Subject: Survey drone for crop and site work

We map fields and inspect sites from low altitude, and need a small multispectral survey quadcopter that one person can carry and fly. We expect to sell 25,000 a year.

Each exposure must give a 20-megapixel colour picture and four 5-megapixel narrow-band pictures, all taken at the same instant. The cameras must look anywhere from the horizon ahead to straight down, and stay steady while the aircraft holds a lean of 30 degrees in any direction. We also need an RTK receiver that comes off by hand.

Ready to fly, the aircraft may weigh 951 g. It must lift a further 99 g of accessories on top, which brings it to our take-off limit of 1,050 g. Without accessories it should hover for 0.7 hours on one charge. Our field chargers serve 15.4 V packs and are sized for an average flight draw of 108 W. Batteries are changed in the field by hand, often in a hurry, so one must not go in wrongly.

For transport it must pack into 250 x 135 x 140 mm with the propellers off and the receiver on.

It works over dusty ground and on damp mornings, and must take a landing at 2 m/s. It should sense obstacles on all sides, above and below. Pictures are taken off on a microSD card (15 x 11 x 1 mm) or through a USB-C port, which must accept plugs with a grip of up to 12.35 x 6.5 mm. Both need protection from dust.

## Design

**Hover time sets the propellers**

At 951 g the rotors lift 9.3 N. Four 239 mm discs cover 0.179 m², so the ideal hover power is 9.3^1.5 / √(2 × 1.225 × 0.179) = 43 W. If the electronics take 13 W of the 108 W, 95 W is left for the motors, so 45 % of it must become lift. That is credible at this size.

With 200 mm propellers the motors would need 95 × 239/200 = 114 W. The total becomes 127 W, and a 77 Wh pack lasts 0.61 h. Much larger ones don't fit: front and rear rotors on one side stand 249 mm apart in plan, which leaves 10 mm between the tip circles.

The pack is four 3.85 V, 5 Ah pouch cells in series: 15.4 V and 77 Wh, or 0.71 h at 108 W.

I estimate 5,000 rpm in hover. At 1,050 g each shaft then needs about 0.04 N m. A direct-drive outrunner with a 20 x 8 mm stator is rated 0.05 N m, with 0.09 peak, so it needs no gear. Its driver carries 8 A; the whole aircraft hovers on 108/15.4 = 7 A.

**Folding four arms into 135 mm**

The front arms are 131 mm long and swing back along the flanks by 112.5° on nearly upright pins. If the rear arms also turned on upright pins, only their cams would hold them open. I turn them down and forward by 173° about level pins, so that thrust presses them onto their stops. They then lie low along the flanks, beneath the front arms, with their motors hanging down. Folded, the aircraft measures 217 x 119 x 127 mm, down to the shaft ends and propeller springs of the rear motors.

Each arm is held by a spring-loaded face cam. The ridge stops short of its groove both open and folded, so the spring always presses the arm onto its stop.

The front hinge leans 9° and the motor 8°, so thrust acts on the fold with a 26 mm lever. I allow 9 N per rotor, more than the motor's peak should give: 9 × 26 = 0.23 N m. The motor's reaction turns the arm the same way with up to 0.09 N m, 0.32 N m in all. The spring gives 89 N, and the ridge rests 5.4 mm out on a 35° flank: 89 × tan 35° × 5.4 = 0.34 N m before friction. That leaves 5 %, so the hold must be tested at full thrust, with a stiffer spring if it gives. 

Landing loads the rear hinge hardest. If arms and ground give 20 mm like a spring, 1.05 kg at 2 m/s peaks at 1.05 × 2² / 0.02 = 210 N, or 53 N on each of four feet. The rear foot stands 123 mm behind its pin, while the heel that meets the frame's ledge has a lever of about 10 mm. The heel presses with about 650 N on some 20 mm², or 33 MPa. The frame must also keep the hinge from being pulled down, so the rear cam plate hangs on an M2 steel screw through the ledge: 600 N / 2.07 mm² = 290 MPa.

**One frame round a battery tunnel**

Two half-shells would need a seam along the battery tunnel, which the arms' loads would cross. I use one frame of glass-filled nylon, with the battery tunnel through its middle, the gimbal bay in front and all four hinges on its sides. At 25,000 a year a mould with slides for tunnel and flanks is justified. PC-ABS covers close the top, nose, tail and chin.

The battery slides out at the tail. A rib on its right side passes a groove in the right wire guard; the left guard has none, so an upside-down pack should stop at the mouth. Two sprung latches rock 5° and draw their hooks in by 1.9 mm. Inside, the cells stack to 28.8 mm in 31.4, which leaves 2.6 mm for swelling.

**Keeping five cameras still**

Two axes would suffice for straight-down pictures in calm air, but yaw in a gust would smear them. I use three direct-drive motors, each rated 5 mN m and 10 at peak. The head weighs about 108 g, so every millimetre off the tilt axis costs 0.108 × 9.81 × 1 = 1.1 mN m, a fifth of the rating. The tilt axis therefore passes through the head's centre of mass, helped by a 26 x 18 x 2 mm stainless plate at the back. The yoke holds the head on both sides, and the idler opposite the tilt motor is steel to balance it about the roll axis.

The pan axis is a compromise. The mass it carries, about 169 g, lies some 9 mm ahead of it, because centring it would swing the roll motor into the bay's walls. A sideways lean of 30° asks 0.169 × 9.81 × 8.9 × sin 30° = 7.4 mN m.

Pan arm, yoke and head are die-cast aluminium, with the fits for the motors machined afterwards. The whole gimbal rests on four hollow silicone dampers.

**Heat, boards and leads**

The power board lies above the battery, with its four motor drivers under a finned heat sink. A blower draws air through the fins and out at the tail grille. The main board lies in the belly. Its 4 W processor sits on a 10 x 10 x 1 mm pad of 6 W/mK against the die-cast belly plate: 4 × 0.001 / (6 × 0.0001) = 7 K across the pad.

Front arm leads swing in a free bow into the flank. Rear leads pass through the hollow hinge pin: three 1 mm wires and one of 0.6 mm make a bundle about 2.5 mm across in a 2.7 mm liner. The leads of the roll and tilt motors and of the cameras run through the gimbal's hollow shafts.

Four corner fisheyes, two cameras looking up and two looking down watch for obstacles. The card slot and USB-C port sit behind one tethered elastomer flap at the tail. Side by side their sockets would take 14 + 9 = 23 mm of an opening about 20 mm wide, so the card's socket hangs under the port board and the USB-C socket lies on top. The receiver stands on the hump, on a USB-C plug and two captive thumb screws 43 mm apart. An accessory takes its place on the same mount.

**Materials and making**

Arms, hubs and blades are moulded in glass-filled nylon, and the battery case in flame-retardant polycarbonate. The belly plate is die-cast magnesium: its 8.4 cm³ weigh 15 g, where aluminium would weigh 23 g. It is painted after drilling, as bare magnesium corrodes beside steel screws in the damp. The boards are varnished against damp, all but their contacts, sockets, antennas and heat pads: 0.02 m² at 0.05 mm is about 1 g. Cams are investment-cast 42CrMo4, hardened, then phosphated to hold grease. Motor bases and bells are turned aluminium. Stators, magnets, bearings, cameras, blowers, cells and standard screws are bought.

**Building and mending it**

Motors go onto the arms first, then leads, then the welded undersides. Arms and hinge cartridges go onto the frame. Power board, blower and duct follow from above, then nose, gimbal, top shell and tail, and from below the main board, belly plate and chin. Receiver, battery and propellers come last. Nose and tail lift off complete with their fisheyes. The price of the welded arms is that a rear motor is changed together with its arm.

**Check against the brief**

- Five pictures at one instant: all five cameras are wired to one board, which must trigger them together; the difference between their shutters' delays is to be tested.
- View from horizon to straight down: met, with tilt from +45 to −135°.
- Steady at 30° of lean: tilt and roll have the travel, 30° of at least 35°. Their torque isn't shown: imbalance and the leads' drag must be worked out against the rated 5 mN m. How still the picture is remains to be tested. So does looking straight down with the nose 30° up: that needs −120° of tilt, and the controller gives its full roll only down to −90°. How much roll is free beyond that must be worked out. Pan is missed as a continuous duty: it passes its rated torque at about 20° and lives on its peak beyond. It also has less travel while the head looks up or is rolled. The pan motor must be one rated for 9 mN m, a fifth over the 7.4 it has to hold, which costs some grams and height.
- 951 g ready to fly: missed. My sum of the pieces and the varnish is about 971 g, which leaves 79 g of the 99 g for accessories until 20 g is found. Pan arm, yoke and head must be cast in magnesium, like the belly plate: a third off saves 20 g if they now weigh 60 g. What the stronger pan motor adds must come off as well. That is to be worked out, with the head's new balance. There is no second mount, so an accessory flies without the receiver. Would the buyer accept that?
- 0.7 h at 108 W: missed. At 951 g a full pack lasts 0.71 h by calculation, only 47 s beyond the 0.7 h. That is too short a reserve: coming down from 120 m at 2 m/s takes 60 s, and a charge gauge that is 2 % out hides another 51 s. So that it never falls on an empty pack, the controller lands it by itself from 5 % of charge, which lasts 128 s. The hover then ends after 0.95 × 77 / 108 = 0.68 h. At 971 g the motors ask 3 % more, and it is 0.95 × 77 / 111 = 0.66 h. May this reserve come off the hover time? If not, the cells must hold 0.7 × 108 / (0.95 × 15.4) = 5.2 Ah even at 951 g, and what they add must come off elsewhere. The draw is still to be measured in hover.
- 15.4 V pack, one way in: the voltage is met, with four cells. The one way in isn't shown: the rib catches the left guard by 0.6 mm, or 0.4 mm with the pack pushed aside. A hurried push must be tried, and the rib made higher if it gets past.
- Packed size: met, 217 x 119 x 127 mm.
- Landing at 2 m/s: missed on two feet, where the loads double. The hanger screw then sees 580 MPa, so it must be class 12.9, which yields at 1,080. Its head presses the nylon with 1,200 / 7.5 = 160 MPa, and damp PA6-GF30 breaks at about 110. A 5 mm steel washer, in a wider hollow, brings that to 76 MPa. The front hinges are still to be worked out, and the whole to be tested.
- Obstacle sensing: cameras face all sides; coverage to be tested.
- Removable receiver: met.
- Ports: both sockets are on the port board. The opening is about 20 mm wide. The room above the plug's grip is tight, so that fit is to be tested. So is the card's handling: a fingernail must press it, in a gap of 2.4 mm, to let it spring out.
- Dust and damp: to be tested. Steel motor parts and the boards are coated, but only narrow gaps guard the gimbal, and the cooling air paths are open. The flap's seal over the ports is part of that test.

**What comes next**

The model that follows doesn't have the stronger pan motor, the gimbal's magnesium castings or the hanger screws' washers yet. All five points hold up its release, and so do the open sums and tests named above.

1. Put the two questions to the buyer.
2. Fit the stronger pan motor.
3. Settle the gimbal's magnesium castings, then sum the weight again.
4. Try the low-charge landing in flight.
5. Fit the washers and class 12.9 hanger screws.

design.py (build123d, millimetres) builds the pieces and their assembly, and ends with product, the parts list, where each made piece names the folder of its shop programs. Its other words: bodies: what moves as one, the first standing still; joins: how the copies of a body hold; joints: a tree, each at 0 in the pose drawn; stops: copies that meet at the end of a range; followers: pushed along until they touch; springs: their two ends; yearly: how many are made in a year; drives: what moves each axis; balances: it walks, flies, swims or balances. Part 1 of 5:

FILE: design.py
"""Folding survey quadcopter with a multispectral camera on a three-axis gimbal, and an RTK module.

x points to the tail, y to the aircraft's right, z up; the belly is level and the front legs end at z = 0.
The pieces of the hull are drawn about the aircraft's origin, all others about their own axis.
"""

import math
from functools import cache

from build123d import *


def tan(degrees):
    return math.tan(math.radians(degrees))


def polar(r, degrees):
    return r * math.cos(math.radians(degrees)), r * math.sin(math.radians(degrees))


# ---------------------------------------------------------------- sizes

# Hull
WALL, FRAME_WALL, SEAM, DRAFT = 1.2, 1.3, 0.1, 0.8
CORNER, ROOT = 0.6, 0.4  # radii in the mouldings' inside corners: between walls, and at the roots of ribs and bosses
SHUT_OFF = 3.5  # the lean of edges along which a mould's halves shut on each other
LOW_SEAM, TOP_SEAM = 36, 88
NOSE_TIP, NOSE_SEAM, CHIN_SEAM, TAIL_SEAM, TAIL_END = -131, -104, -38, 41, 71.5
TAIL_FOOT, CEILING, BULKHEAD, BAY = 74, 84, -56.4, 23.5
# x, half width and height of the widest line, half width of the top, height of the top, its crown, half width and height of the foot
HOOD = [(-131, 22, 95, 20.5, 99.5, 0.3, 19, 89.5), (-129.5, 25.5, 94.5, 24, 101, 0.4, 22, 85.5), (-126, 28.8, 94, 27, 102, 0.5, 25, 82),
        (-117, 35.2, 92, 33.2, 103, 0.8, 32, 78),
        (-110, 35.5, 89, 33.4, 103.5, 1, 34, 76), (-104, 35.6, 86, 33.5, 104, 1.2, 35.6, 74), (-90, 35.1, 87, 30.5, 106, 1.2, 35.3, 70),
        (-72, 34, 88, 27.5, 107.7, 0.1, 34.3, 70),
        (-42, 32.5, 88, 26, 107.7, 0.1, 32.9, 70), (-35, 32.2, 88, 24.5, 106.5, 0.4, 32.5, 70), (-28, 31.9, 88, 23.5, 103.5, 1, 32.2, 70),
        (0, 30.7, 88, 22.5, 101, 1.2, 30.9, 70),
        (36, 29.6, 88, 22, 96.5, 1.2, 29.8, 70), (45, 29.1, 87, 25.5, 93.5, 0.4, 29.3, 70), (58, 28.2, 85, 27.2, 93, 0.1, 28.6, 70),
        (62, 26.2, 85, 25.2, 93, 0.1, 26.7, 70),
        (70, 18.6, 85, 17.4, 92, 0.1, 19.1, 70), (72, 14.6, 84, 13.4, 90.5, 0.1, 15.1, 70)]
# x, half widths at the lower seam, at the deck and at the upper seam
FLANK = [(-127, 17, 17.6, 26), (-116, 24, 24.6, 35.2), (-104, 27.2, 27.8, 35.6), (-90, 27.3, 27.9, 34.8), (-56, 27.3, 27.9, 32.9), (0, 27.8, 28.4, 30.3),
         (36, 28.2, 28.8, 29.1), (68, 28.5, 29.1, 29.3)]
NOSE_SEAM_TOP = NOSE_SEAM + (115 - TOP_SEAM) * tan(SHUT_OFF)
NOSE_LINE = [(NOSE_SEAM, TOP_SEAM), (-113, 84.4), (-135, CEILING)]
BAY_LINE = [(-135, 84.2), (-121, 80.8, 6), (-80, 71, 5), (-64.4, LOW_SEAM)]
TAIL_LINE = [(TAIL_SEAM, TOP_SEAM), (53, TAIL_FOOT)]
TUNNEL = [(-54.6, 26, 38.8, 73), (74, 27.2, 37.6, 74.2)]  # x, half width, floor and roof at both ends
GUIDE_Z, GUIDE_END, CATCH_X, CATCH_Z = 60.5, 44, 61, 49.5  # the rib that guides the battery, and the recess that its latch hooks into
GUARD_END, GUARD_FACE, GUARD_BACK, GUARD_RIB = 55.5, 24.2, 25.9, 26.85  # the guards over the wires in the tunnel's mouth
GUARD_FEET, GUARD_FOOT = (44.9, 54.7), 1.3  # they stand in a slot of the floor
PLUG_BACK, PLUG_SCREWS = -53.6, [(7, 66), (-7, 66)]  # the back of the battery's blade plug, and its screws in the bulkhead
REAR_EDGE = [(61, LOW_SEAM), (66, 41), (66, 60.5), (58, 61.5)]
# half width, then the underside's height and its rear end, of the ledge over each rear knuckle
LEDGE = [(26, 52.8, 66), (37, 53, 64), (41, 53.1, 60)]
# The bay's roof rises over the head, which may roll fully while it looks 35 degrees up; the nose bracket and the dampers stand above it
VAULT, VAULT_END, NOSE_HEAD, NOSE_SEAT, DAMPER_SEAT = [(BAY + 4.5, 85.6), (17, 90)], -96, 90.3, 92.3, 91.3
DECK = 75.6  # top of the seats on the upper deck
PILOT_DEEP, INSERT_HOLE = 6.5, 3.5  # the hole of the heat-set insert's data sheet
SHELL_SCREWS, CHEEK_SCREW = [(-24, 22.5), (25, 21.5)], (-86, 28)
NOSE_SCREW, TAIL_SCREW, CHIN_SCREW = (-119, 19.5), (45, 16.5), (-49, 19)
BELLY_SCREWS, BELLY_SEAT, BELLY_HEAD, BELLY_FLOOR = [(-12, 20.8), (43, 20.8)], 33.4, 31.7, 28.8
DOWN_EYES, UP_EYE, SUN = [(-17, 0), (30, 0)], (54, 19), (60, 0)
TAIL_TOP, SUN_TOP, HUMP = 93, 94.6, 107.7
NOSE_EYE = Plane((-122, 31.8, 93), x_dir=(0, 0, 1), z_dir=(*polar(1, 127), 0))
TAIL_EYE = Plane((66, 22.8, 82.5), x_dir=(0, 0, 1), z_dir=(*polar(1, 45), 0))
EYE_HOLE, EYE_DEPTH = 10.5, 6.5
SCOOP, SCOOP_FLOOR = [(39.4, 13.4, 0.6), (52.6, 12.2, 3)], 92.9  # half the plan of the hollow in which the tail's grille lies
FLANK_DENT, TAIL_PIP = [(26.5, 80, 0.4), (27.5, 81, 0.4), (31.5, 77.5, 0.4), (30.5, 76.5, 0.4)], (55.6, 79)
FLAP_HALF, FLAP_TOP, FLAP_BEVEL = 10.3, 85.7, 0.5
STRAP_HALF, STRAP, STRAP_END = 4, 0.6, 66.6  # the flap's tether

# Boards
MAIN_Z, MAIN_SCREWS = 34.2, [(-31, 14.5), (17, 14.5)]
POWER_Z, POWER_SCREWS = 77.5, [(-42, 20.5), (3, 20.5)]
SATELLITE_Z, SATELLITE_SCREWS = 93, [(-62, 11), (-30, 11)]
PORT_Z, PORT_SCREW, USB_X, CARD_X = 77.9, (49, 8.5), 65.3, 59.9
BLOWER_X, BLOWER_SCREWS, BLOWER_Z = 26, [(14, 12), (38, -12)], 78
# A small blower in the chin drives air along the main board and the belly plate, and out by the flanks' louvres. A wall keeps it from blowing back.
CHIN_FAN_X, CHIN_FAN_Z, CHIN_FAN, CHIN_FAN_HIGH, BAFFLE_X, LEAD_GAP = -54, 31.2, 17, 4, (-47.1, -46.1), 13.4

# Rotors: seats of the motors on the right side
DIAGONAL, CANT, BELL_TOP = 380.1, 8, 15
MOTOR_AXIS = Vector(0, *polar(1, 90 - CANT))
FRONT_SEAT = Vector(-108, 159.2, 48.8)
REAR_SEAT = Vector(138.5, math.sqrt(DIAGONAL**2 - (138.5 - FRONT_SEAT.X) ** 2) - FRONT_SEAT.Y - 2 * BELL_TOP * MOTOR_AXIS.Y, 34.2)
MOTOR_SCREWS, MOTOR_LEADS, SHAFT_RELIEF = [polar(7, a) for a in (0, 120, 240)], (-8, 0), 4.5
SEAT_D, SEAT_FLOOR, ARM_WALL = 24.4, 2, 1.1
RACE, BOND = 6.99 / 2, 0.012  # seats of the 7 mm bearings, N7, and the gap for retaining compound in an inner ring

# Front folds
HINGE_LEAN, BARREL_R, BARREL_HALF, LUG = 9, 8.5, 7.3, 3.2
HINGE = Plane(Pos(-59, 38.6, 68.5) * Rot(0, -HINGE_LEAN, 0))
FRONT_REACH = HINGE.to_local_coords(FRONT_SEAT)
FRONT_SWEEP = math.degrees(math.atan2(FRONT_REACH.Y, FRONT_REACH.X))
FRONT_ARM = Plane(HINGE.origin, x_dir=HINGE.from_local_coords((FRONT_REACH.X, FRONT_REACH.Y, 0)) - HINGE.origin, z_dir=HINGE.z_dir)
LUG_TOP = -BARREL_HALF - 0.2
LUG_FOOT = LUG_TOP - LUG
EAR_X, FOLD_STOP, PIN_TIP, PIN_TOP, FRONT_CAM_D = 8, 7.15, 3.5, 9.1, 11
FRONT_FOLD = 112.5
# half width of the hull, and the shoulder's side view there
SHOULDER = [(26.6, [(-70, 49.5, 3), (-41, 52, 3), (-35, 60, 3), (-36, 84.7, 3), (-77, 80.1, 3), (-79.6, 71.5, 3)]),
            (43.5, [(-67.5, 51.4, 3), (-47, 54.4, 2), (-45.5, 59, 3), (-49, 80.4, 2), (-70.5, 77.4, 2), (-71.5, 68, 3)]),
            (47.8, [(-63, 55.6, 2), (-53.5, 57, 1.5), (-52.5, 61, 2), (-55, 78.3, 1), (-67, 76.5, 1), (-67, 67, 2)])]

# Rear folds
SWIVEL_TURN, KNUCKLE_R, ELBOW = 20, 9.5, 12
SWIVEL = Plane((47, 33.2, 43), x_dir=(0, 0, -1), z_dir=(*polar(1, 90 + SWIVEL_TURN), 0))
SWIVEL_PLAN = Plane((SWIVEL.origin.X, SWIVEL.origin.Y, 0), x_dir=(*polar(1, SWIVEL_TURN), 0), z_dir=(0, 0, 1))
REAR_FOLD = 173
PLATE_HALF, PLATE_FACE, PLATE, PLATE_TOP, PLATE_PLAY = 7, -1.4, 1.5, 52, 0.08  # the rear cam plate and its slot
TAB_SCREW, TAB_FOOT, TAB_TOP = (5.2, -5.2), 37.8, 39.1  # the tab by which a screw holds its foot
HANGER, HANGER_HALF, HANGER_FOOT, HANGER_HEAD, HANGER_WAY = (2.1, -3), 1.8, 45.8, 54.42, 4

# Gimbal
TILT_X, GIMBAL_Z, PAN_X, TILT = -109, 50, -92, -65
DAMPERS = [(-104, 22.5), (-68, 19.5)]
DAMPER_NECK, DAMPER_BORE, DAMPER_WALL, DAMPER_BULGE = 6.2, 4.7, 1, 4.9
PAN_RANGE, ROLL_RANGE, TILT_RANGE = 27, 45, (-135, 45)

# RTK module
RTK_X, THUMB = -53, (-50, 21.5)


# ---------------------------------------------------------------- sketches and features

ACROSS = Plane(origin=(0, 0, 0), x_dir=(1, 0, 0), z_dir=(0, -1, 0))  # sketch in x, z; depth along -y


def rect(u0, u1, v0, v1, r=0):
    return [(u0, v0, r), (u1, v0, r), (u1, v1, r), (u0, v1, r)]


def about_v(half):
    """An outline from its half at positive u."""
    return [*half, *((-c[0], *c[1:]) for c in half[::-1] if c[0])]


def about_u(half):
    """An outline from its half at positive v."""
    return [*half, *((c[0], -c[1], *c[2:]) for c in half[::-1] if c[1])]


def around(corners):
    """Each corner as its point, the ways to its two neighbours and its radius."""
    points = [Vector(c[0], c[1]) for c in corners]
    return [(p, (points[k - 1] - p).normalized(), (points[(k + 1) % len(points)] - p).normalized(), (*corners[k], 0)[2]) for k, p in enumerate(points)]


def inset(corners, by, soft=False):
    """The outline with each side moved inward; by is one size, or one for each side."""
    by = by if isinstance(by, list) else [by] * len(corners)
    hand = math.copysign(1, sum(a[0] * b[1] - a[1] * b[0] for a, b in zip(corners, [*corners[1:], corners[0]])))
    moved = []
    for k, (p, back, on, r) in enumerate(around(corners)):
        sine, cosine = hand * on.cross(back).Z, on.dot(back)
        shift = (on * by[k - 1] + back * by[k]) / sine if abs(sine) > 0.2 else Vector(back.Y - on.Y,
                on.X - back.X).normalized() * (hand * (by[k - 1] + by[k]) / 2)
        less = (by[k - 1] + by[k]) / 2 * (sine / (1 - cosine) if soft else math.copysign(1, sine))
        moved.append((p.X + shift.X, p.Y + shift.Y, max(r - less, 0.2) if r else 0))
    return moved


def outline(corners, at=Plane.XY, height=0, soft=False):
    """A closed wire through corners (u, v, radius). Soft corners are blends that begin that far from the corner."""
    bends, turns = [], around(corners)
    room = [min(1, 0.9 * (a[0] - b[0]).length / (a[3] + b[3] or 1e-9)) for a, b in zip(turns, [*turns[1:], turns[0]])]
    for k, (p, back, on, r) in enumerate(turns):
        half = math.radians(back.get_angle(on)) / 2
        setback = r * min(room[k - 1], room[k]) if soft or not r else r / math.tan(half)
        middle = p if soft or not r else p + (back + on).normalized() * (r / math.sin(half) - r)
        bends.append([at.from_local_coords((q.X, q.Y, height)) for q in (p + back * setback, middle, p + on * setback)])
    edges = []
    for bend, following in zip(bends, [*bends[1:], bends[0]]):
        if (bend[0] - bend[2]).length > 1e-6:
            edges.append(Edge.make_bezier(*bend) if soft else Edge.make_three_point_arc(*bend))
        if (bend[2] - following[0]).length > 1e-6:
            edges.append(Edge.make_line(bend[2], following[0]))
    return Wire(edges)


def blend(levels, at=Plane.XY):
    """A ruled loft through (height, outline) levels."""
    return Solid.make_loft([outline(corners, at, height) for height, corners in levels], ruled=True)


def prism(corners, start, end, draft=0, at=Plane.XY):
    """An extrusion that has the outline at start and leans in toward end."""
    if draft:
        return blend([(start, corners), (end, inset(corners, abs(end - start) * tan(draft)))], at)
    return Solid.extrude(Face(outline(corners, at, start)), at.z_dir * (end - start))


def through(corners, half=80):
    """A side view (x, z) extruded to both sides."""
    return prism(corners, -half, half, at=ACROSS)


def lathe(profile, centre=(0, 0), at=Plane.XY):
    """A profile (radius, height) revolved about the plane's normal through centre."""
    origin = at.from_local_coords((*centre, 0))
    return Solid.revolve(Face(outline(profile, Plane(origin, x_dir=at.x_dir, z_dir=-at.y_dir))), 360, Axis(origin, at.z_dir))


def rod(d, start, end, centre=(0, 0), draft=0, at=Plane.XY):
    """A pin or boss that is d across at start and leans in toward end."""
    return lathe([(0, start), (d / 2, start), (d / 2 - abs(end - start) * tan(draft), end), (0, end)], centre, at)


def row_at(rows, x):
    """The sizes at x, on curves through the rows that never overshoot them."""
    rates = [[(v - u) / (b[0] - a[0]) for u, v in zip(a, b)] for a, b in zip(rows, rows[1:])]
    slopes = [rates[0], *([2 * p * q / (p + q) if p * q > 0 else 0 for p, q in zip(a, b)] for a, b in zip(rates, rates[1:])), rates[-1]]
    k = max(0, min(sum(row[0] <= x for row in rows) - 1, len(rows) - 2))
    step = rows[k + 1][0] - rows[k][0]
    t = (x - rows[k][0]) / step
    return [(1 + 2 * t) * (1 - t) ** 2 * a + t * (1 - t) ** 2 * step * p + t * t * (3 - 2 * t) * b + t * t * (t - 1) * step * q
            for a, b, p, q in zip(rows[k], rows[k + 1], slopes[k], slopes[k + 1])][1:]


def flow(rows, section, start, end, wall=0, steps=14, at=Plane.YZ, soft=True):
    """A smooth loft from start to end through section(sizes of a row); with wall, the room inside it."""
    fine = [start + (end - start) * k / 120 for k in range(121)]
    sizes, run = [row_at(rows, x) for x in fine], [0]
    for a, b in zip(sizes, sizes[1:]):
        run.append(run[-1] + math.hypot(fine[1] - fine[0], max(abs(v - u) for u, v in zip(a, b))))
    wires = []
    for n in range(steps + 1):
        k = min(sum(s <= run[-1] * n / steps for s in run) - 1, 119)
        x = fine[k] + (fine[1] - fine[0]) * (run[-1] * n / steps - run[k]) / (run[k + 1] - run[k])
        corners = section(*row_at(rows, x))
        if wall:
            near = [around(section(*row_at(rows, min(max(x + dx, start), end)))) for dx in (-1, 1)]
            moves = [(b[0] - a[0]).cross(a[2]).Z / (min(x + 1, end) - max(x - 1, start)) for a, b in zip(*near)]
            corners = inset(corners, [wall * min(math.hypot(1, (u + v) / 2), 1.6) for u, v in zip(moves, [*moves[1:], moves[0]])], soft)
        wires.append(outline(corners, at, x, soft))
    return Solid.make_loft(wires)


def half_space(side, at=Plane.XY, gap=0):
    """All that lies above (1) or below (-1) a plane."""
    return prism(rect(-300, 300, -300, 300), side * gap, side * 200, at=at)


def seen_from(frame, plane):
    """A plane in the coordinates of a frame."""
    return Plane(frame.location.inverse() * plane.location)


def both(*solids):
    """Features of the right side, and their mirror images."""
    return [*solids, *(s.mirror(Plane.XZ) for s in solids)]


def pairs(*spots):
    return [(x, side * y) for x, y in spots for side in (1, -1)]


def join(*solids):
    add([s for shape in solids for s in shape.solids()], clean=False)


def cut(*solids):
    add([s for shape in solids for s in shape.solids()], clean=False, mode=Mode.SUBTRACT)


def keep(solid):
    add(solid, clean=False, mode=Mode.INTERSECT)


def common(a, b):
    return Compound(Compound(list(a.solids())).intersect(b).solids())


def rounded(room, way, r=CORNER):
    """A room with a radius all round the end that lies that way."""
    return room.fillet(r, room.faces().sort_by(Axis((0, 0, 0), way))[-1].edges())


def inside_corners(part, where):
    """The edges at which two faces meet in a hollow angle, chosen by their middles."""
    sides, corners = {}, []
    for face in part.faces():
        for edge in face.edges():
            sides.setdefault(edge, []).append(face)
    for edge, faces in sides.items():
        if len(faces) == 2 and where(middle := edge @ 0.5):
            a, b = (face.normal_at(middle) for face in faces)
            corners += [edge] * (a.cross(b).dot(edge % 0.5) < -0.5)
    return corners


def close_to(spots, reach):
    """Chooses what lies within reach of the spots, seen along z."""
    return lambda middle: any(math.dist((middle.X, middle.Y), spot) < reach for spot in spots)


def left(plane):
    """The place on the left side that answers to one on the right."""
    flip = lambda v: Vector(v.X, -v.Y, v.Z)
    return Plane(flip(plane.origin), x_dir=flip(plane.x_dir), z_dir=flip(plane.z_dir))


def left_hand(piece):
    with BuildPart() as part:
        add(piece, clean=False)
        mirror(about=Plane.XZ, mode=Mode.REPLACE)
    return part.part


# ---------------------------------------------------------------- hull

DECK_BOSSES = [(pairs(*POWER_SCREWS), POWER_Z), (pairs(PORT_SCREW), PORT_Z), (pairs(*BLOWER_SCREWS), BLOWER_Z)]
FLOOR_BOSSES = [(pairs(*MAIN_SCREWS), MAIN_Z, 3.8, 1.3), (pairs(*BELLY_SCREWS, CHIN_SCREW), BELLY_SEAT, 4, 1.6)]


def hood_section(w, zw, wt, zt, crown, wb, zb):
    high = min(zt - zw, 11)
    return about_v([(wb, zb, 1.6), (w, zw, min(0.4 * high, 2.8)), (wt, zt - crown, 0.48 * high), (0, zt, 0.55 * wt)])


def flank_section(low, deck, top):
    return about_v([(low - 0.1, LOW_SEAM - 6), (deck, 73, 3), (top, 86.5, 3), (top + 0.1, TOP_SEAM + 5)])


def flank_at(x):
    return row_at(FLANK, x)[0]


@cache
def nose_body(wall=0):
    return flow(HOOD, hood_section, NOSE_TIP + wall, NOSE_SEAM + 2 + wall, wall, 14)


@cache
def top_body(wall=0):
    return flow(HOOD, hood_section, NOSE_SEAM - 1 - wall, TAIL_SEAM + 1 + wall, wall, 34)


@cache
def tail_body(wall=0):
    end = TAIL_END - wall
    return common(flow(HOOD, hood_section, 33 - wall, end + 0.5, wall, 16), through([(20, 60), (end + 0.4, 60), (end - 0.6, 100), (20, 100)]))


@cache
def flank_body(wall=0):
    return flow(FLANK, flank_section, FLANK[0][0] + wall, FLANK[-1][0] + wall, wall, 24)


def nose_zone():
    """A shallow arch in its lower lip lets the rolled head pass."""
    return through([*NOSE_LINE, (-135, 115), (NOSE_SEAM_TOP, 115)]) - prism(about_v([(19, 83.4), (6, 85.6)]), -140, -122, at=Plane.YZ)


def top_zone():
    return through([(NOSE_SEAM + SEAM, TOP_SEAM), (TAIL_SEAM - SEAM, TOP_SEAM), (TAIL_SEAM - 13.5 - SEAM, 115), (NOSE_SEAM_TOP + SEAM, 115)])


def tail_zone():
    return through([*TAIL_LINE, (90, TAIL_FOOT), (90, 115), (TAIL_SEAM - 13.5, 115)])


def tunnel_at(x):
    """Half width, floor and roof."""
    (x0, *front), (x1, *rear) = TUNNEL
    return [a + (b - a) * (x - x0) / (x1 - x0) for a, b in zip(front, rear)]


def roof_at(x):
    return tunnel_at(x)[2]


def floor_at(x):
    return tunnel_at(x)[1]


@cache
def tunnel():
    """The battery's room, with a guide rib on each side, a pad that backs the blade plug, and a lead-in on floor and sill."""
    room = rounded(blend([(x, rect(-half, half, floor, roof, 1)) for x, half, floor, roof in TUNNEL], Plane.YZ), (-1, 0, 0), 0.5)
    rib = blend([(x, rect(face, 30, GUIDE_Z - high, GUIDE_Z + high)) for x, face, high in ((TUNNEL[0][0] - 1, 24, 2.1), (GUIDE_END, 25, 1.1))], Plane.YZ)
    pad = prism(rect(-10, 10, 52, 69, 1), PLUG_BACK, TUNNEL[0][0] - 0.5, -10, Plane.YZ)
    end = TUNNEL[1][0]
    lips = [through([(59.6, floor_at(60) + 0.1), (62.4, 37), (end, 36.8), (end, 40), (59.6, 40)], 25.5),
            through([(67.4, roof_at(68) - 0.1), (70, 74.8), (end, 74.9), (end, 72), (67.4, 72)], 25.5)]
    room = (room + lips - [*both(rib), pad]).solid()
    return room.fillet(ROOT, [edge for edge in room.edges() if edge.length > 50 and abs(edge.center().Z - GUIDE_Z) < 3 and abs(edge.center().Y) > TUNNEL[0][1]])


@cache
def shoulder_body(wall=0):
    levels = [(-y, corners) for y, corners in SHOULDER]
    if wall:
        levels = [(y + shift, inset(corners, wall * 1.1)) for (y, corners), shift in zip(levels, (0.5, 0.3, wall))]
    return blend(levels, ACROSS)


def flank_side(gap=0):
    """What lies outside the right flank at the front hinge."""
    return prism([(flank_at(BULKHEAD) + gap, LOW_SEAM), (70, LOW_SEAM), (70, 73), (flank_at(BULKHEAD) + 0.6 + gap, 73)], -100, -20, at=Plane.YZ)


def arm_pocket():
    """The gap between the two lugs of the right shoulder. Its front wall stops the open arm, the step at its back the folded one."""
    touch, along = Vector(*polar(BARREL_R + 0.25, FRONT_SWEEP + 90)), Vector(*polar(1, FRONT_SWEEP))
    out, back = touch + along * 25, touch - along * 5
    plan = prism([(out.X, out.Y), (back.X, back.Y), (-3.6, -12.6), (14, -12.6), (15, -FOLD_STOP), (40, -FOLD_STOP), (40, out.Y)], -20, 20, at=HINGE)
    side = lambda gap: [(-30, LUG_TOP - gap), (9, LUG_TOP - gap), (21, LUG_FOOT + 0.9 - gap), (40, LUG_FOOT + 0.9 - gap), (40, gap - LUG_TOP),
                        (-30, gap - LUG_TOP)]
    return common(plan, blend([(13, side(-0.13)), (-13, side(0.13))], Plane(HINGE.origin, x_dir=HINGE.x_dir, z_dir=-HINGE.y_dir)))


def flank_vents():
    """On the right flank: a seam line, two air outlets with their ramps and cross bars, a slanted dent, and the window for the front arm's wires."""
    slot = lambda x, ahead: [(x + 2.2 - ahead, 38.8), (x + 4.4, 38.8), (x + 2.4, 46.5), (x + 0.2 - ahead, 46.5)]
    louvres = [blend([(-25.5, inset(slot(x, 0), 0.05)), (-27.5, slot(x, 0)), (-29, inset(slot(x, 6), -0.05))], ACROSS) for x in (22.5, 30.5)]
    bar = prism(rect(20, 38, 42.3, 43), -27.4, -25, -1, ACROSS)
    return [prism(rect(-33.7, -33.3, LOW_SEAM - 1, 51), -27.3, -29, at=ACROSS), *(louvre - bar for louvre in louvres),
            prism(FLANK_DENT, -28.6, -30, -20, ACROSS), prism(rect(-53.8, -49.4, 64, 71, 1), -25.5, -31, -1, ACROSS)]


def cover_tongue(gap=0):
    """Where the right hinge cover rises in front, to close the shoulder's hollow."""
    return blend([(50, inset(rect(-82, -68.2, 27.9, 38.3), gap)), (64.2 - gap, inset(rect(-82, -70.8, 28.7, 37.5), gap))])


def shoulder_cores():
    """The right shoulder is hollowed from below, ahead of the arm and behind it."""
    ahead = blend([(50, [(-75.2, 28.3, 0.5), (-64.6, 28.3, 0.5), (-69.4, 38.6, 0.5)]), (77, [(-74.2, 28.8, 0.5), (-68.2, 28.8, 0.5), (-70.8, 36.4, 0.5)])])
    return [ahead, cover_tongue(), prism(rect(-42.1, -39.1, 28, 30.4, 1.1), 58, 75, 1.2)]


def shoulder_well():
    """And from above, inside the hull."""
    return common(prism(rect(-66.6, -44, 26, 29.9, 1), 89, 72, 0.6), half_space(1, HINGE, 1.5 - LUG_TOP))


def ledge_core():
    """The right rear ledge is hollowed from the tail."""
    levels = [(32, [(29.2, 54.6), (30.4, 54.6), (30.4, 58.8), (29.2, 59.3)]), (43, [(28.9, 54.5), (36.4, 54.5), (36.4, 56.6), (28.9, 59.7)]),
              (68, [(28.6, 54.2), (36.8, 54.2), (36.8, 56.9), (28.6, 59.9)])]
    return blend([(x, [(*corner, ROOT) for corner in corners]) for x, corners in levels], Plane.YZ)


def plate_wedge(foot, play=0, at=SWIVEL_PLAN):
    """The rear cam plate and its slot have the same draft."""
    return prism(inset(rect(-PLATE_HALF, PLATE_HALF, PLATE_FACE - PLATE, PLATE_FACE), -play), PLATE_TOP, foot, -0.6, at)


def hanger_lug(foot, play=0, at=SWIVEL_PLAN):
    """The tapped lug on the plate's back, and the channel in which it slides up."""
    (u, v), half = HANGER, HANGER_HALF + play
    plan = [(u - half, v + 0.8), (u - half, v - half, half - 0.2), (u + half, v - half, half - 0.2), (u + half, v + 0.8)]
    return prism(plan, PLATE_TOP, foot, -0.6 * bool(play), at)


def swivel_slots():
    """The slot of the right rear cam plate, with notches for its neck and the wires, its tab's seat and pilot, and the latch's recess. All open downward."""
    z, foot = SWIVEL.origin.Z, LOW_SEAM - 1
    notch = lambda half, top, a, b: prism([(-half - 0.2, foot), (half + 0.2, foot), (half, top, half - 0.1), (-half, top, half - 0.1)], -a, -b,
                                          at=Plane(SWIVEL_PLAN.origin, x_dir=SWIVEL_PLAN.x_dir, z_dir=-SWIVEL_PLAN.y_dir))
    seat = prism(rect(2.6, 8.4, -7.5, PLATE_FACE - 1, 0.4), TAB_TOP, foot, -0.6, SWIVEL_PLAN)
    pilot = rod(1.63, TAB_TOP - 0.5, TAB_TOP + PILOT_DEEP, TAB_SCREW, DRAFT, SWIVEL_PLAN)
    pocket = prism([(7.7, -4.4, 0.4), (7.7, -7.7, 0.4), (11.5, -9, 0.4), (9.4, -4.4, 0.4)], foot, z + 10, 0.6, SWIVEL_PLAN)
    catch = prism(rect(55.6, CATCH_X, 26.2, 29), CATCH_Z + 2, foot, -0.6)
    return [plate_wedge(foot, PLATE_PLAY), hanger_lug(foot, PLATE_PLAY), notch(5.15, z + 5.15, PLATE_FACE - 0.5, 0.5), notch(2.9, z + 4.5, -9.8, PLATE_FACE - 1),
            seat, pilot, pocket, catch]


def deck_windows():
    """Ways for the battery contacts, the wires and the air in the upper deck."""
    return [prism(rect(-54, -42.5, -15, 15, 1.5), 71, 78, -1),
            *both(prism(rect(-54, -47, 17.5, 25.6, 1), 71, 78, -1), prism(rect(GUIDE_END + 0.05, GUARD_END, GUARD_FACE - 0.05, GUARD_RIB), 71, 78, -0.6)),
            prism(rect(-36, -4, -15, 15, 3), 71, 78, -1)]


def floor_windows():
    """Ways for the harness, for a driver and for the belly's air in the lower deck, and the slots of the wire guards."""
    holes = [rod(5.6, 40, 34, spot, -1) for spot in pairs(*SHELL_SCREWS, TAIL_SCREW)]
    return [prism(rect(-54, BAFFLE_X[0] - 0.4, -14, 14, 1.5), 40, 34, -1), prism(rect(-40, 12, -10.5, 10.5, 3), 40, 34, -1),
            prism(rect(22, 56, -10.5, 10.5, 3), 40, 34, -1), *holes,
            *both(prism(rect(*GUARD_FEET, GUARD_FACE - 0.05, GUARD_BACK + 0.05), 40, 34, -0.6), prism(rect(9, 21, 23, 26, 0.5), 40, 34, -1))]


def ceiling_windows():
    """The gimbal's opening, the air inlets, and the holes of dampers and screws in the roof of the gimbal bay."""
    top = VAULT[1][1]
    inlets = [prism(rect(-115.5, -108.5, y - 0.8, y + 0.8, 0.6), top - 0.1, top + 3, -1) for y in range(-12, 13, 3)]
    return [prism(about_u([(-105, 14.5, 1), (-62, 14.5, 6)]), 82, top + 3, -3), *inlets, *(rod(4, top, top + 3, spot) for spot in pairs(*DAMPERS)),
            *(rod(2.2, NOSE_HEAD + 1, NOSE_SEAT + 1, spot) for spot in pairs(NOSE_SCREW))]


def vault(grow=0, start=NOSE_TIP):
    """The room under the raised part of the bay's roof."""
    plan = about_u([(-133, 14.6), (-114, BAY + 4.3, 4), (VAULT_END, BAY + 4.3, 5)])
    room = common(prism(inset(about_v([(VAULT[0][0], 78), *VAULT]), -grow), start, VAULT_END + 5, at=Plane.YZ), prism(inset(plan, -grow), 79, 95, 0.6)).solid()
    return room if grow else room.fillet(CORNER, [edge for edge in room.edges() if edge.center().Z > VAULT[0][1] and edge.center().X > start + 0.1])


def countersink(spot, z):
    """The seat of a countersunk screw that goes in from below."""
    return lathe([(0, z - 0.5), (2.05, z - 0.5), (2.05, z - 0.05), (1.1, z + 0.9), (1.1, z + 1), (0, z + 1)], spot)


def vault_wells():
    """For the heads of the nose screws and of the dampers."""
    return [*(rod(4.1, NOSE_HEAD - 0.4, 80, spot, -1) + countersink(spot, NOSE_HEAD) for spot in pairs(NOSE_SCREW)),
            *(rod(6, DAMPER_SEAT - FRAME_WALL, 81, spot, -1) for spot in pairs(*DAMPERS))]


def bay(grow=0):
    """The gimbal's room under the nose."""
    plan = about_u([(-124.5, BAY - 3, 3), (-114, BAY + 4.4, 4), (-98, BAY + 4.4, 4), (-86, BAY, 4), (BULKHEAD, BAY, 3)])
    room = prism(inset(plan, -grow), CEILING - FRAME_WALL + grow, LOW_SEAM - 2, -0.6)
    return room if grow else rounded(room, (0, 0, 1))


def upper_room(wall):
    """The frame's hollow above the upper deck and in the cheeks."""
    floor = [(-135, 84.2 + wall), (-121, 80.8 + wall), (-82, 71.3 + wall), (-76, 71.7 + wall), (BULKHEAD, roof_at(BULKHEAD) + wall), (75, roof_at(75) + wall)]
    room = common(flank_body(wall), through([*floor, (75, 92), (-135, 92)])).solid()
    if wall == FRAME_WALL:
        room = room.fillet(CORNER, [edge for edge in room.edges() if edge.length > 100 and edge.center().Z < DECK])
    return room - bay(wall)


def apron():
    """Below the cheeks the bay is as wide as the hull."""
    return common(prism(rect(-90, BULKHEAD + 0.1, -25.7, 25.7, CORNER), 71.5, LOW_SEAM - 2, -0.6), through([(-81, 71), (-65.4, 34), (-50, 34), (-50, 71)]))


def frame_side():
    return [*BAY_LINE[1:], *REAR_EDGE, *TAIL_LINE[::-1], *NOSE_LINE[:2], (-127.5, 84.15), (-127.5, 82.4)]


def shell_gate_relief():
    """A groove in the front seat keeps the vestige of the top shell's gate free"""
    x, y = SHELL_SCREWS[0]
    return prism(rect(x - 1.4, x + 1.4, y - 3.5, y - 0.5, 0.3), DECK - 0.6, DECK + 1, -3)


def deck_pilots():
    return [rod(1.33, top + 0.5, roof_at(x) - 0.5, (x, y), DRAFT) for spots, top in DECK_BOSSES for x, y in spots]


def floor_pilots():
    return [rod(pilot + 0.03, foot - 0.5, 39.5, spot, DRAFT) for spots, foot, _, pilot in FLOOR_BOSSES for spot in spots]


def deck_head(x):
    """The deck screws' heads lie just under the face of the tunnel's roof, clear of the battery."""
    return roof_at(x) + 0.05


def cheek_ways():
    return [rod(2.2, CEILING - 2, 86, spot) for spot in pairs(CHEEK_SCREW)]


def plug_ways():
    return [rod(2.2, BULKHEAD - 0.5, PLUG_BACK + 0.5, spot, at=Plane.YZ) for spot in PLUG_SCREWS]


def cheek_wells():
    return [rod(4.1, CEILING - 1.5, 68, spot, -1) for spot in pairs(CHEEK_SCREW)]


def frame_drillings():
    """Holes along the leaning axis of the right front hinge: x, diameter, from, to."""
    return [(0, FRONT_CAM_D + 0.2, LUG_FOOT, LUG_TOP + 0.2), (0, PIN_TIP, -LUG_TOP, PIN_TOP + 0.1),
            (EAR_X, 1.3, LUG_FOOT, LUG_TOP), (-EAR_X, 1.3, LUG_FOOT, LUG_TOP)]


@cache
def frame_moulding():
    backs = [((26, 1), (66, 61.5, 2), (29, 63.5, 2)), ((35, 1), (63, 58, 2), (37, 58.6, 2)), ((46, 1), (59.4, 56.2, 1.2), (47, 56.5, 1.2))]
    ledge = blend([(-y, [(start, z, r), (end, z, r), *back]) for (y, z, end), ((start, r), *back) in zip(LEDGE, backs)], ACROSS)
    with BuildPart() as frame:
        join(flank_body())
        keep(through(frame_side()))
        # shoulders of the front arms, ledges and hinge seats of the rear arms
        shoulder = common(shoulder_body(), prism(rect(-60, 60, -30, 30), LUG_FOOT, 30, at=HINGE)) - arm_pocket()
        seat = prism([(-13, -4.5), (-9.5, 0, 2), (9.5, 0, 2), (13.4, -6), (12.2, -11.4), (8, -11)], 54, LOW_SEAM, 0, SWIVEL_PLAN)
        join(*both(shoulder, ledge, seat))
        # the rooms
        cut(upper_room(FRAME_WALL), bay(), tunnel())
        cut(apron())
        join(common(vault(FRAME_WALL, FLANK[0][0]), half_space(1, gap=CEILING - 0.5)))
        join(*(rod(6.4, NOSE_SEAT, 87, spot, -1) for spot in pairs(NOSE_SCREW)), *(rod(8.6, DAMPER_SEAT, CEILING - 0.5, spot, -1) for spot in pairs(*DAMPERS)))
        fillet(inside_corners(frame.part, lambda middle: middle.Z > 87 and close_to(pairs(NOSE_SCREW, DAMPERS[0]), 4.6)(middle)), ROOT)
        cut(vault())
        cut(*vault_wells())
        cut(rounded(common(prism(rect(-54.6, 58, -26.2, 26.2, 2), 30, 40), through([(-60, 30), (70, 30), (70, 36.3), (-60, 37.6)])), (0, 0, 1)))
        # the deck runs on under the tail, as a sill for the port flap
        join(common(prism([(50, -20), (60, -20), (69.8, -12, 2), (69.8, 12, 2), (60, 20), (50, 20)], 70, 80),
                    through([(x, roof_at(x) + dz) for x, dz in ((45, 0), (70, 0), (70, FRAME_WALL), (45, FRAME_WALL))])))
        # bosses on the upper deck
        join(*(rod(3.8, top, roof_at(x) + 0.6, (x, y), -1) for spots, top in DECK_BOSSES for x, y in spots),
             *(rod(6, DECK, roof_at(x) + 0.6, (x, y), -1) for x, y in pairs(*SHELL_SCREWS, TAIL_SCREW)))
        join(*both(common(common(rod(6.2, CEILING, 70, CHEEK_SCREW, -1), flank_body(FRAME_WALL / 2)),
                          through([(-95, 75.2), (-80, 71.6), (-80, 90), (-95, 90)]))))
        # bosses under the lower deck, and the upper part of the wall behind the chin's blower
        join(prism(rect(*BAFFLE_X, -24, 24, 0.3), CHIN_FAN_Z + CHIN_FAN_HIGH + 0.1, 38, -1))
        fillet(inside_corners(frame.part, lambda middle: BAFFLE_X[0] - 0.1 < middle.X < BAFFLE_X[1] + 0.1 and middle.Z < 38), ROOT)
        join(*(rod(d, foot, 37.7, spot, -1) for spots, foot, d, _ in FLOOR_BOSSES for spot in spots))
        fillet(inside_corners(frame.part, close_to([spot for spots, *_ in DECK_BOSSES + FLOOR_BOSSES for spot in spots if spot[0] > BAFFLE_X[1]], 2.2)), ROOT)
        cut(*deck_pilots(), *floor_pilots(), *cheek_wells(), *cheek_ways(), *plug_ways())
        cut(*deck_windows(), *floor_windows(), *ceiling_windows(),
            *both(*flank_vents(), *swivel_slots(), *shoulder_cores(), shoulder_well(), ledge_core(), shell_gate_relief()))
    return frame.part


def make_frame():
    with BuildPart() as frame:
        join(frame_moulding())
        for x, d, start, end in frame_drillings():
            cut(*both(lathe([(0, start - 1), (d / 2, start - 1), (d / 2, end), (0, end + 0.3 * d)], (x, 0), HINGE)))
        cut(*both(rod(HANGER_WAY, HANGER_HEAD + 2, 64, HANGER, at=SWIVEL_PLAN), rod(2.2, PLATE_TOP - 0.5, HANGER_HEAD + 1, HANGER, at=SWIVEL_PLAN)))
        cut(*(rod(2.2, 72, DECK + 1, (x, y)) + countersink((x, y), deck_head(x)) for x, y in pairs(*SHELL_SCREWS, TAIL_SCREW)))
    return frame.part


def wire_guard(key):
    """A channel over the wires that rise beside the battery. It is let down through the deck's window once the leads and their plugs have passed,
    stands with two feet in the floor, and is held down by the tail bracket."""
    start, floor, top, (first, last) = GUIDE_END + 0.1, floor_at(GUIDE_END) + 0.02, DECK - 0.03, GUARD_FEET
    end, low = GUARD_END - 0.05, floor - GUARD_FOOT
    side = [(start, top), (start, floor), (first + 0.05, floor), (first + 0.05, low), (first + 1.3, low), (first + 1.3, floor),
            (last - 1.3, floor), (last - 1.3, low), (last - 0.05, low), (last - 0.05, floor), (end, floor), (end, top)]
    with BuildPart() as guard:
        join(prism(side, -GUARD_BACK, -GUARD_FACE, 1, ACROSS))
        for x in (start, end - 1):
            join(prism(rect(x, x + 1, floor + 1.6, top), -GUARD_BACK, -GUARD_RIB, at=ACROSS))
        if key:
            z = PACK_MID - KEY_HIGH / 2
            groove = [(start - 1, z - 1.8), (GUARD_END + 1, z - 2.8), (GUARD_END + 1, z + 2.8), (start - 1, z + 1.8)]
            cut(prism(groove, -KEY_Y - 0.05, -GUARD_FACE + 1, -2, ACROSS))
    return guard.part


def make_wire_guard_right():
    """Its groove lets the battery's key pass; the left guard has none, and stops a battery that comes upside down."""
    return wire_guard(key=True)


def make_wire_guard_left():
    return left_hand(wire_guard(key=False))


def shell_vents():
    return both(*(prism([(x, 23.5, 0.25), (x + 1.1, 23.5, 0.25), (x + 2.9, 26.5, 0.25), (x + 1.8, 26.5, 0.25)], 86, 99, -SHUT_OFF) for x in (25.5, 31.5)))


def shell_wells():
    """The RTK module's socket opening and the seats of its two inserts."""
    return [prism(rect(RTK_X - 2.2, RTK_X + 2.2, -5, 5, 1.8), HUMP - 3, HUMP + 2, -1),
            *(rod(INSERT_HOLE, HUMP + 0.5, HUMP - 5.5, spot, 0.6) for spot in pairs(THUMB))]


def make_top_shell():
    with BuildPart() as shell:
        join(top_body())
        cut(top_body(WALL))
        keep(top_zone())
        # posts for the screws from below, and for the satellite board
        posts = [(spot, *sizes) for spots, *sizes in ((SHELL_SCREWS, DECK, 4, 1.6), ([CHEEK_SCREW], CEILING, 4, 1.6),
                                                      (SATELLITE_SCREWS, SATELLITE_Z + 1, 3.4, 1.3)) for spot in spots]
        join(*both(*(common(rod(d, foot, 110, spot, -DRAFT), top_body(WALL / 2)) for spot, foot, d, _ in posts)))
        cut(*both(*(rod(pilot + 0.03, foot - 0.5, foot + PILOT_DEEP, spot, DRAFT) for spot, foot, _, pilot in posts)))
        join(*(common(rod(6, HUMP - 6.5, 110, spot, -1), top_body(WALL / 2)) for spot in pairs(THUMB)))
        join(*(rod(6, HUMP, HUMP - 1.1, spot, -1) for spot in pairs(THUMB)))
        cut(*shell_vents(), *shell_wells())
    return shell.part


def eye_hole(eye):
    return rod(EYE_HOLE, -2.6, 4, at=eye)


def eye_seat(eye):
    """The hole with a flat for the bezel."""
    return lathe([(0, -2.6), (EYE_HOLE / 2, -2.6), (EYE_HOLE / 2, 0.15), (6.8, 0.15), (7, 4), (0, 4)], at=eye)


NOSE_LUG = NOSE_SEAT + 1.2


@cache
def nose_moulding():
    with BuildPart() as nose:
        join(nose_body())
        cut(nose_body(WALL))
        keep(nose_zone())
        x, y = NOSE_SCREW
        join(*both(common(blend([(x + 2.5, rect(y - 2, y + 2, NOSE_LUG, NOSE_LUG + 12)), (NOSE_TIP, rect(y - 2.3, y + 2.3, NOSE_LUG, NOSE_LUG + 12))],
                                Plane.YZ), nose_body(WALL / 2))))
    return nose.part


def make_nose_cover():
    with BuildPart() as nose:
        join(nose_moulding())
        cut(*both(eye_hole(NOSE_EYE)), *(rod(1.6, NOSE_LUG - 0.5, NOSE_LUG + 6, spot) for spot in pairs(NOSE_SCREW)))
    return nose.part


def tail_wells():
    """What is sunk into the tail from above: the scoop, its grille and two rows of perforations, the two upward cameras and the sunlight window."""
    grille = [prism(rect(43.8, 52 - y * y / 80, y - 1.2, y + 1.2, 0.4), 91, 98, -0.6) for y in (3.4 * (k - 3) for k in range(7))]
    grille += [rod(1, 91, 94, (x, 2.2 * (k - (count - 1) / 2)), -0.6) for x, count in ((40.5, 11), (42.3, 10)) for k in range(count)]
    well = [(0, TAIL_TOP - 3.6), (3.55, TAIL_TOP - 3.6), (3.55, TAIL_TOP - 2), (4.4, TAIL_TOP - 2), (6, TAIL_TOP + 0.2), (6, 97), (0, 97)]
    eyes = [lathe(well, spot) for spot in pairs(UP_EYE)]
    return [prism(about_u(SCOOP), SCOOP_FLOOR, 98, -3) + grille, *eyes, prism(rect(SUN[0] - 2.26, SUN[0] + 2.26, -4.56, 4.56, 2.16), 90, 98, -0.7)]


def flap_opening(gap=0):
    """It narrows inward, so the flap seats on its bevel."""
    edge = lambda less: about_v([(FLAP_HALF + 0.8 - gap - less, 70), (FLAP_HALF - gap - less, FLAP_TOP - gap - less, 2.5)])
    return blend([(66, edge(FLAP_BEVEL)), (TAIL_END - 1.1, edge(FLAP_BEVEL)), (TAIL_END - 0.4, edge(0)), (76, edge(0))], Plane.YZ)


def strap_notch():
    return prism(rect(-STRAP_HALF - 0.3, STRAP_HALF + 0.3, FLAP_TOP - 2, FLAP_TOP), STRAP_END, TAIL_END, at=Plane.YZ)


def tail_pip():
    """The low round pip on the right side, over the battery's latch."""
    side = row_at(HOOD, TAIL_PIP[0])[-2] - 0.2
    return lathe([(0, 0.5 - side), (2.8, 0.5 - side), (1, -0.7 - side, 2.5), (0, -0.7 - side)], TAIL_PIP, ACROSS)


TAIL_POST, SUN_SEAT = DECK + 1.2, TAIL_TOP - WALL - 0.4

def make_tail_cover():
    with BuildPart() as tail:
        join(tail_body())
        join(prism(rect(SUN[0] - 3.4, SUN[0] + 3.4, -5.7, 5.7, 3.3), SUN_TOP, TAIL_TOP - 0.6, -45))
        cut(tail_body(WALL))
        keep(tail_zone())
        join(prism(rect(SUN[0] - 4, SUN[0] + 4, -6.2, 6.2, 1.5), SUN_SEAT, TAIL_TOP - 0.6, -10), *both(tail_pip()))
        join(common(prism(inset(about_u(SCOOP), -WALL), SCOOP_FLOOR - WALL, 98, -3), tail_body(WALL / 2)))
        for spot in pairs(UP_EYE):
            join(common(rod(10, TAIL_TOP - 3.2, 97, spot, -25), tail_body(WALL / 2)))
        for spot in pairs(TAIL_SCREW):
            join(common(rod(4, TAIL_POST, 98, spot, -DRAFT), tail_body(WALL / 2)))
            cut(rod(1.63, TAIL_POST - 0.5, TAIL_POST + PILOT_DEEP, spot, DRAFT))
        cut(*tail_wells(), *both(eye_seat(TAIL_EYE)), flap_opening() + strap_notch())
    return tail.part


@cache
def belly_body(wall=0):
    front, rear = flank_at(CHIN_SEAM), flank_at(61)
    top = about_u([(CHIN_SEAM - 20, front - 0.2), (61, rear, 3)])
    floor = about_u([(CHIN_SEAM - 20, 19), (54, 19.8, 3)])
    if wall:
        rise = wall / (LOW_SEAM - BELLY_FLOOR)
        floor = inset([tuple(a + (b - a) * rise for a, b in zip(p, q)) for p, q in zip(floor, top)], wall * 1.5)
        top = inset(top, wall * 1.5)
    return blend([(BELLY_FLOOR + wall, floor), (LOW_SEAM, top)])


def belly_zone():
    return through([(CHIN_SEAM, 40), (CHIN_SEAM + 0.4, 20), (80, 20), (80, 40)])


def screw_wells(spots):
    """Wells in the belly for the heads of its screws."""
    return [rod(4.2, BELLY_HEAD, 24, spot, -2) for spot in pairs(*spots)]


RANGER, LIGHT = rect(42.5, 50, -12.5, -1, 1), rect(42.5, 50, 1, 12.5, 1)


def belly_wells():
    eyes = [lathe([(0, 32), (3.55, 32), (3.55, 30), (4.4, 30), (6.2, 27.6), (6.2, 26), (0, 26)], spot) for spot in DOWN_EYES]
    return [*screw_wells(BELLY_SCREWS), *eyes, prism(RANGER, 31, 26), prism(LIGHT, 31, 26)]


def gate_reliefs():
    """Room in the ears for the rest of the gate on each rear cam plate's foot"""
    return both(prism(rect(-5.5, 5.5, PLATE_FACE - PLATE - 0.3, PLATE_FACE + 0.3, 0.5), LOW_SEAM - 0.2, LOW_SEAM + 1, -10, SWIVEL_PLAN))


@cache
def belly_casting():
    with BuildPart() as belly:
        join(belly_body())
        cut(belly_body(1.1))
        keep(belly_zone())
        # cooling ribs, camera collars and the two skids
        join(*(prism(rect(-32, 40, y - 0.75, y + 0.75), BELLY_FLOOR + 0.2, BELLY_FLOOR - 0.9, 8) for y in (3.3 * (k - 4) for k in range(9))))
        join(*(lathe([(0, 27.7), (7, 27.7), (8, 29), (6.2, 31.1), (0, 31.1)], spot) for spot in DOWN_EYES))
        join(*both(blend([(BELLY_FLOOR + 0.8, rect(29, 54.5, 14.6, 20.4, 2)), (24.4, rect(37, 53, 16.4, 19.2, 1.2))])))
        # seats of the screws, the ears that close the hinge slots, and the pad under the processor
        join(*(common(rod(6.6, BELLY_SEAT, 28, spot, -3), belly_body(0.5)) for spot in pairs(*BELLY_SCREWS)))
        join(*both(blend([(z, [(-8, -3.4 - back, 0.5), (-7, -0.4, 0.5), (8, -0.4, 0.5), (12, -10.5 - back, 0.5)])
                          for z, back in ((LOW_SEAM, 0), (LOW_SEAM - 1.3, 0.1))], SWIVEL_PLAN)))
        join(prism(rect(-1, 11, -6, 6, 1), 31.2, BELLY_FLOOR + 0.8, -5))
        cut(*belly_wells(), *gate_reliefs())
    return belly.part


def make_belly_plate():
    with BuildPart() as belly:
        join(belly_casting())
        cut(*(rod(2.2, 30, 35, spot) for spot in pairs(*BELLY_SCREWS)))
    return belly.part


# x, half width and height of the chin's floor
CHIN = [(-70, 18.3, 32), (-51, 16, 26.6), (-45, 16, 26.6), (CHIN_SEAM, 19.1, BELLY_FLOOR)]


@cache
def chin_body(wall=0):
    levels = []
    for x, half, floor in CHIN:
        lean = (flank_at(x) - half) / (LOW_SEAM - floor)
        corners = about_v([(half, floor, 3), (flank_at(x) + 3 * lean, LOW_SEAM + 3)])
        levels.append((x, inset(corners, wall) if wall else corners))
    return blend(levels, Plane.YZ)


def chin_zone():
    return through([(BAY_LINE[-1][0], LOW_SEAM), (-68, 30), (-68, 20), (CHIN_SEAM - 0.3, 20), (CHIN_SEAM - 0.1, LOW_SEAM)])


def make_chin():
    with BuildPart() as chin:
        join(chin_body())
        cut(chin_body(WALL))
        keep(chin_zone())
        # the blower's two rails and its sill, and the wall on both sides of it, which leaves gaps for the leads
        half, front, back = CHIN_FAN / 2, *BAFFLE_X
        ribs = [*both(prism(rect(CHIN_FAN_X - half + 3, back - 0.2, half - 2.6, half - 1.6), CHIN_FAN_Z, 26, -1),
                      prism(rect(front + 0.2, back + 0.2, LEAD_GAP, 28), CHIN_FAN_Z + CHIN_FAN_HIGH, 26, -0.6)),
                prism(rect(front + 0.2, back + 0.2, -half, half), CHIN_FAN_Z, 26, -1)]
        join(*(common(rib, chin_body(WALL / 2)) for rib in ribs))
        fillet(inside_corners(chin.part, lambda middle: abs(middle.Y) < half + 1), ROOT)
        for spot in pairs(CHIN_SCREW):
            join(common(rod(6.4, BELLY_SEAT, 26, spot, -1), chin_body(WALL / 2)))
            cut(rod(2.2, 30, 35, spot))
        cut(*screw_wells([CHIN_SCREW]))
    return chin.part


HINGE_PLATE, COVER_PAD = 1.8, 1  # thickness of the front cam plate, and of the cover under its screw
COVER_SEAT = LUG_FOOT - HINGE_PLATE


def hinge_cover_well():
    return rod(3.4, COVER_SEAT - COVER_PAD, -22, (EAR_X, 0), -1, HINGE)


def make_hinge_cover_right():
    with BuildPart() as cover:
        join(shoulder_body())
        cut(shoulder_body(1))
        join(common(rod(5.4, COVER_SEAT, -22, (EAR_X, 0), -1, HINGE), shoulder_body(0.5)))
        keep(prism(rect(-60, 60, -30, 30), LUG_FOOT, -30, at=HINGE) + cover_tongue(SEAM))
        keep(flank_side(0.3))
        cut(hinge_cover_well(), rod(1.8, -20, LUG_FOOT, (EAR_X, 0), at=HINGE))
    return cover.part


def make_hinge_cover_left():
    return left_hand(make_hinge_cover_right())


# ---------------------------------------------------------------- folding arms and their hinge cartridges

CAM_D, CAM_FLATS, CAM_BACK, CAM_BORE = 10, 8.2, 4, 5
# A front cam is a cup round its spring, and keys its arm over 12 mm: 7 MPa on the nylon at rest, 11 MPa in a fold
SLEEVE_BORE, SLEEVE_FLATS, SLEEVE_WALL = 11.1, 9.9, 0.95
CUP_CAM_LONG, CUP_CAM_POCKET, CUP_CAM_DRAFT, CUP_CAM_PLAY = 13.4, 8, 0.55, 0.1
CUP_CAM_D, CUP_CAM_FLATS = SLEEVE_BORE - 2 * CUP_CAM_PLAY, SLEEVE_FLATS - 2 * CUP_CAM_PLAY  # it slides as cast in the moulded sleeve
NOSE_R, NOSE_FLANK, NOSE_HIGH = 0.6, 50, 1.8  # the ridge across the sliding cam
PIN_D, PIN_SEAT, COLLAR_D, PIN_BORE, BORE_EDGE = 4.96, 4.5, 7.8, 3, 0.25
FOLD_SPRING = dict(wire=1.3, outer=7.7, active_coils=3, free_length=12.1, fitted_length=9.7)  # 89 N as fitted
# Each fixed cam: the bottom of its V-grooves along the axis, their depth, and the slope of their flanks.
# Cams, pins and sleeves are packed with PTFE grease. Full thrust would fold a front arm with 0.23 N m; its cam holds 0.4 and passes its crest with 0.6.
# Thrust presses a rear arm onto its stop.
FRONT_VALLEY, FRONT_DEEP, FRONT_SLOPE = LUG_FOOT + 1.2, 1.5, 35
REAR_VALLEY, REAR_DEEP, REAR_SLOPE = -0.8, 1.4, 25
STOP_R, STOP_HALF, STOP_TOP = 7.6, 1.5, 1.8  # the rear cam plate's stop lug
# x, half width, height above and depth below the seam
FRONT_BEAM = [(0, 7.6, 10, 4), (9, 7.6, 10.8, 2.8), (24, 6.6, 10.2, 3.2), (70, 5.8, 8.8, 4.2), (108, 5.6, 7.6, 3.8), (118, 6.8, 7.2, 3.8), (126, 8.4, 6.6, 3.8)]
REAR_BEAM = [(0, 8.6, 8.6, 8.6), (12, 8.2, 8.4, 8.4), (26, 7.4, 7.8, 7.8), (70, 6.4, 6.4, 6.4), (100, 5.8, 5.2, 5.4), (110, 6.8, 4.8, 5.6),
             (118, 8.6, 4.4, 5.8)]
STOP_RIBS = [((3, 3), 45, 9), ((0, 4), 90, 6), ((4, 0), 25, 18)]  # start, direction and length
ROOT_SEAM, ROOT_LAP, ROOT_SCREWS, SCREW_PAD = 15, 4, [(5.2, -7), (-6.3, 1)], 1.6
# depth below the seat's rim, half length, half width, corner radius, how far it lies outward of the leg's line, and the wall's factor
LEG = [(-1, 12.7, 12.7, 12.4, 0, 1), (0, 12.6, 12.6, 12.3, 0, 1.05), (3, 11.2, 11.6, 10.6, 1, 1.25), (6, 9.4, 9, 7.4, 2.2, 1.25),
       (11, 8.2, 7.2, 5.2, 2.2, 1.05), (45, 4.5, 4.2, 2.8, 0.2, 1)]
LEG_TIP, LEG_SCREWS = Vector(-105.6, 144.8, 1.9), [(-0.5, 9.4), (-0.5, -9.4)]
LAMP_HALF, LAMP_LONG, LAMP_DEEP, LAMP_TURN = 2.7, 5.5, 2.8, 20
LAMP_GATE = (2.25, -2.4)  # on the lens's back rim, over a notch in the lamp board


def motor_place(seat, root):
    """A motor's frame: z along its shaft, x outward along the arm."""
    out = seat - root
    return Plane(seat, x_dir=out - MOTOR_AXIS * out.dot(MOTOR_AXIS), z_dir=MOTOR_AXIS)


FRONT_MOTOR = motor_place(FRONT_SEAT, HINGE.origin)
FRONT_RIM = FRONT_ARM.to_local_coords(FRONT_SEAT) - Vector(0, 0, 8.2)
FRONT_SEAM = Plane((0, 0, -3), x_dir=FRONT_RIM - Vector(0, 0, -3), z_dir=(FRONT_RIM - Vector(0, 0, -3)).cross(Vector(0, 1, 0)))
RIM_PLACE = Plane(FRONT_ARM.location * Plane(FRONT_RIM, x_dir=FRONT_SEAM.x_dir, z_dir=FRONT_SEAM.z_dir).location)
LEG_LINE = (RIM_PLACE.origin - LEG_TIP).normalized()
LEG_PLACE = Plane(RIM_PLACE.origin, x_dir=RIM_PLACE.x_dir - LEG_LINE * RIM_PLACE.x_dir.dot(LEG_LINE), z_dir=LEG_LINE)
LEG_LENGTH = (RIM_PLACE.origin - LEG_TIP).length
LEG_FLOOR, ANTENNA = 1.4 * ARM_WALL - LEG_LENGTH, (5, 22, 0.8)

ELBOW_AT = SWIVEL.from_local_coords((0, 0, ELBOW))
REAR_MOTOR = motor_place(REAR_SEAT, ELBOW_AT)
REAR_LINE = REAR_SEAT - Vector(0.6, 0.2, 5.6) - ELBOW_AT
REAR_ARM = Plane(ELBOW_AT, x_dir=REAR_LINE, z_dir=REAR_LINE.cross(SWIVEL.z_dir))
REAR_RIM = Vector(REAR_LINE.length, 0, 0)
# the swivel as the rear arm sees it: x points down, z along the pin
KNUCKLE = Plane(REAR_ARM.to_local_coords(SWIVEL.origin), x_dir=(0, 0, -1), z_dir=seen_from(REAR_ARM, SWIVEL).z_dir)
KNUCKLE_PLAN = Plane(KNUCKLE.origin, x_dir=KNUCKLE.z_dir.cross(Vector(0, 0, 1)), z_dir=(0, 0, 1))
REAR_CAM = Plane(REAR_ARM.location * KNUCKLE.location)
FRONT_LAMP = Plane((*polar(11.3, LAMP_TURN), -7.8), x_dir=(*polar(1, LAMP_TURN + 90), 0), z_dir=(*polar(1, LAMP_TURN), 0))
REAR_LAMP = Plane(REAR_RIM + Vector(12.2, 0, -6.3), x_dir=(0, 0, 1), z_dir=(1, 0, 0))
# At either stop the ridge stands short of its groove, so the spring keeps pressing the arm onto the stop. The angles are those of the open arms.
FRONT_SHORT, REAR_SHORT = 10, 4.5
FRONT_GROOVES = [FRONT_SWEEP + FRONT_SHORT, FRONT_SWEEP - FRONT_FOLD - FRONT_SHORT]
REAR_GROOVES = [90 + SWIVEL.x_dir.get_angle(REAR_CAM.x_dir) - REAR_SHORT]


def ridge_rest(d, slope, short):
    """How high over a groove's bottom the ridge lies on its flank."""
    return round(tan(slope) * polar(d / 2, short)[1] + NOSE_R * (math.hypot(1, tan(slope)) - 1), 2)


FRONT_CAM_Z, REAR_CAM_Z = FRONT_VALLEY + ridge_rest(CUP_CAM_D, FRONT_SLOPE, FRONT_SHORT), REAR_VALLEY + ridge_rest(CAM_D, REAR_SLOPE, REAR_SHORT)
FRONT_COLLAR, REAR_COLLAR = (z + CAM_BACK + FOLD_SPRING["fitted_length"] for z in (FRONT_CAM_Z, REAR_CAM_Z))
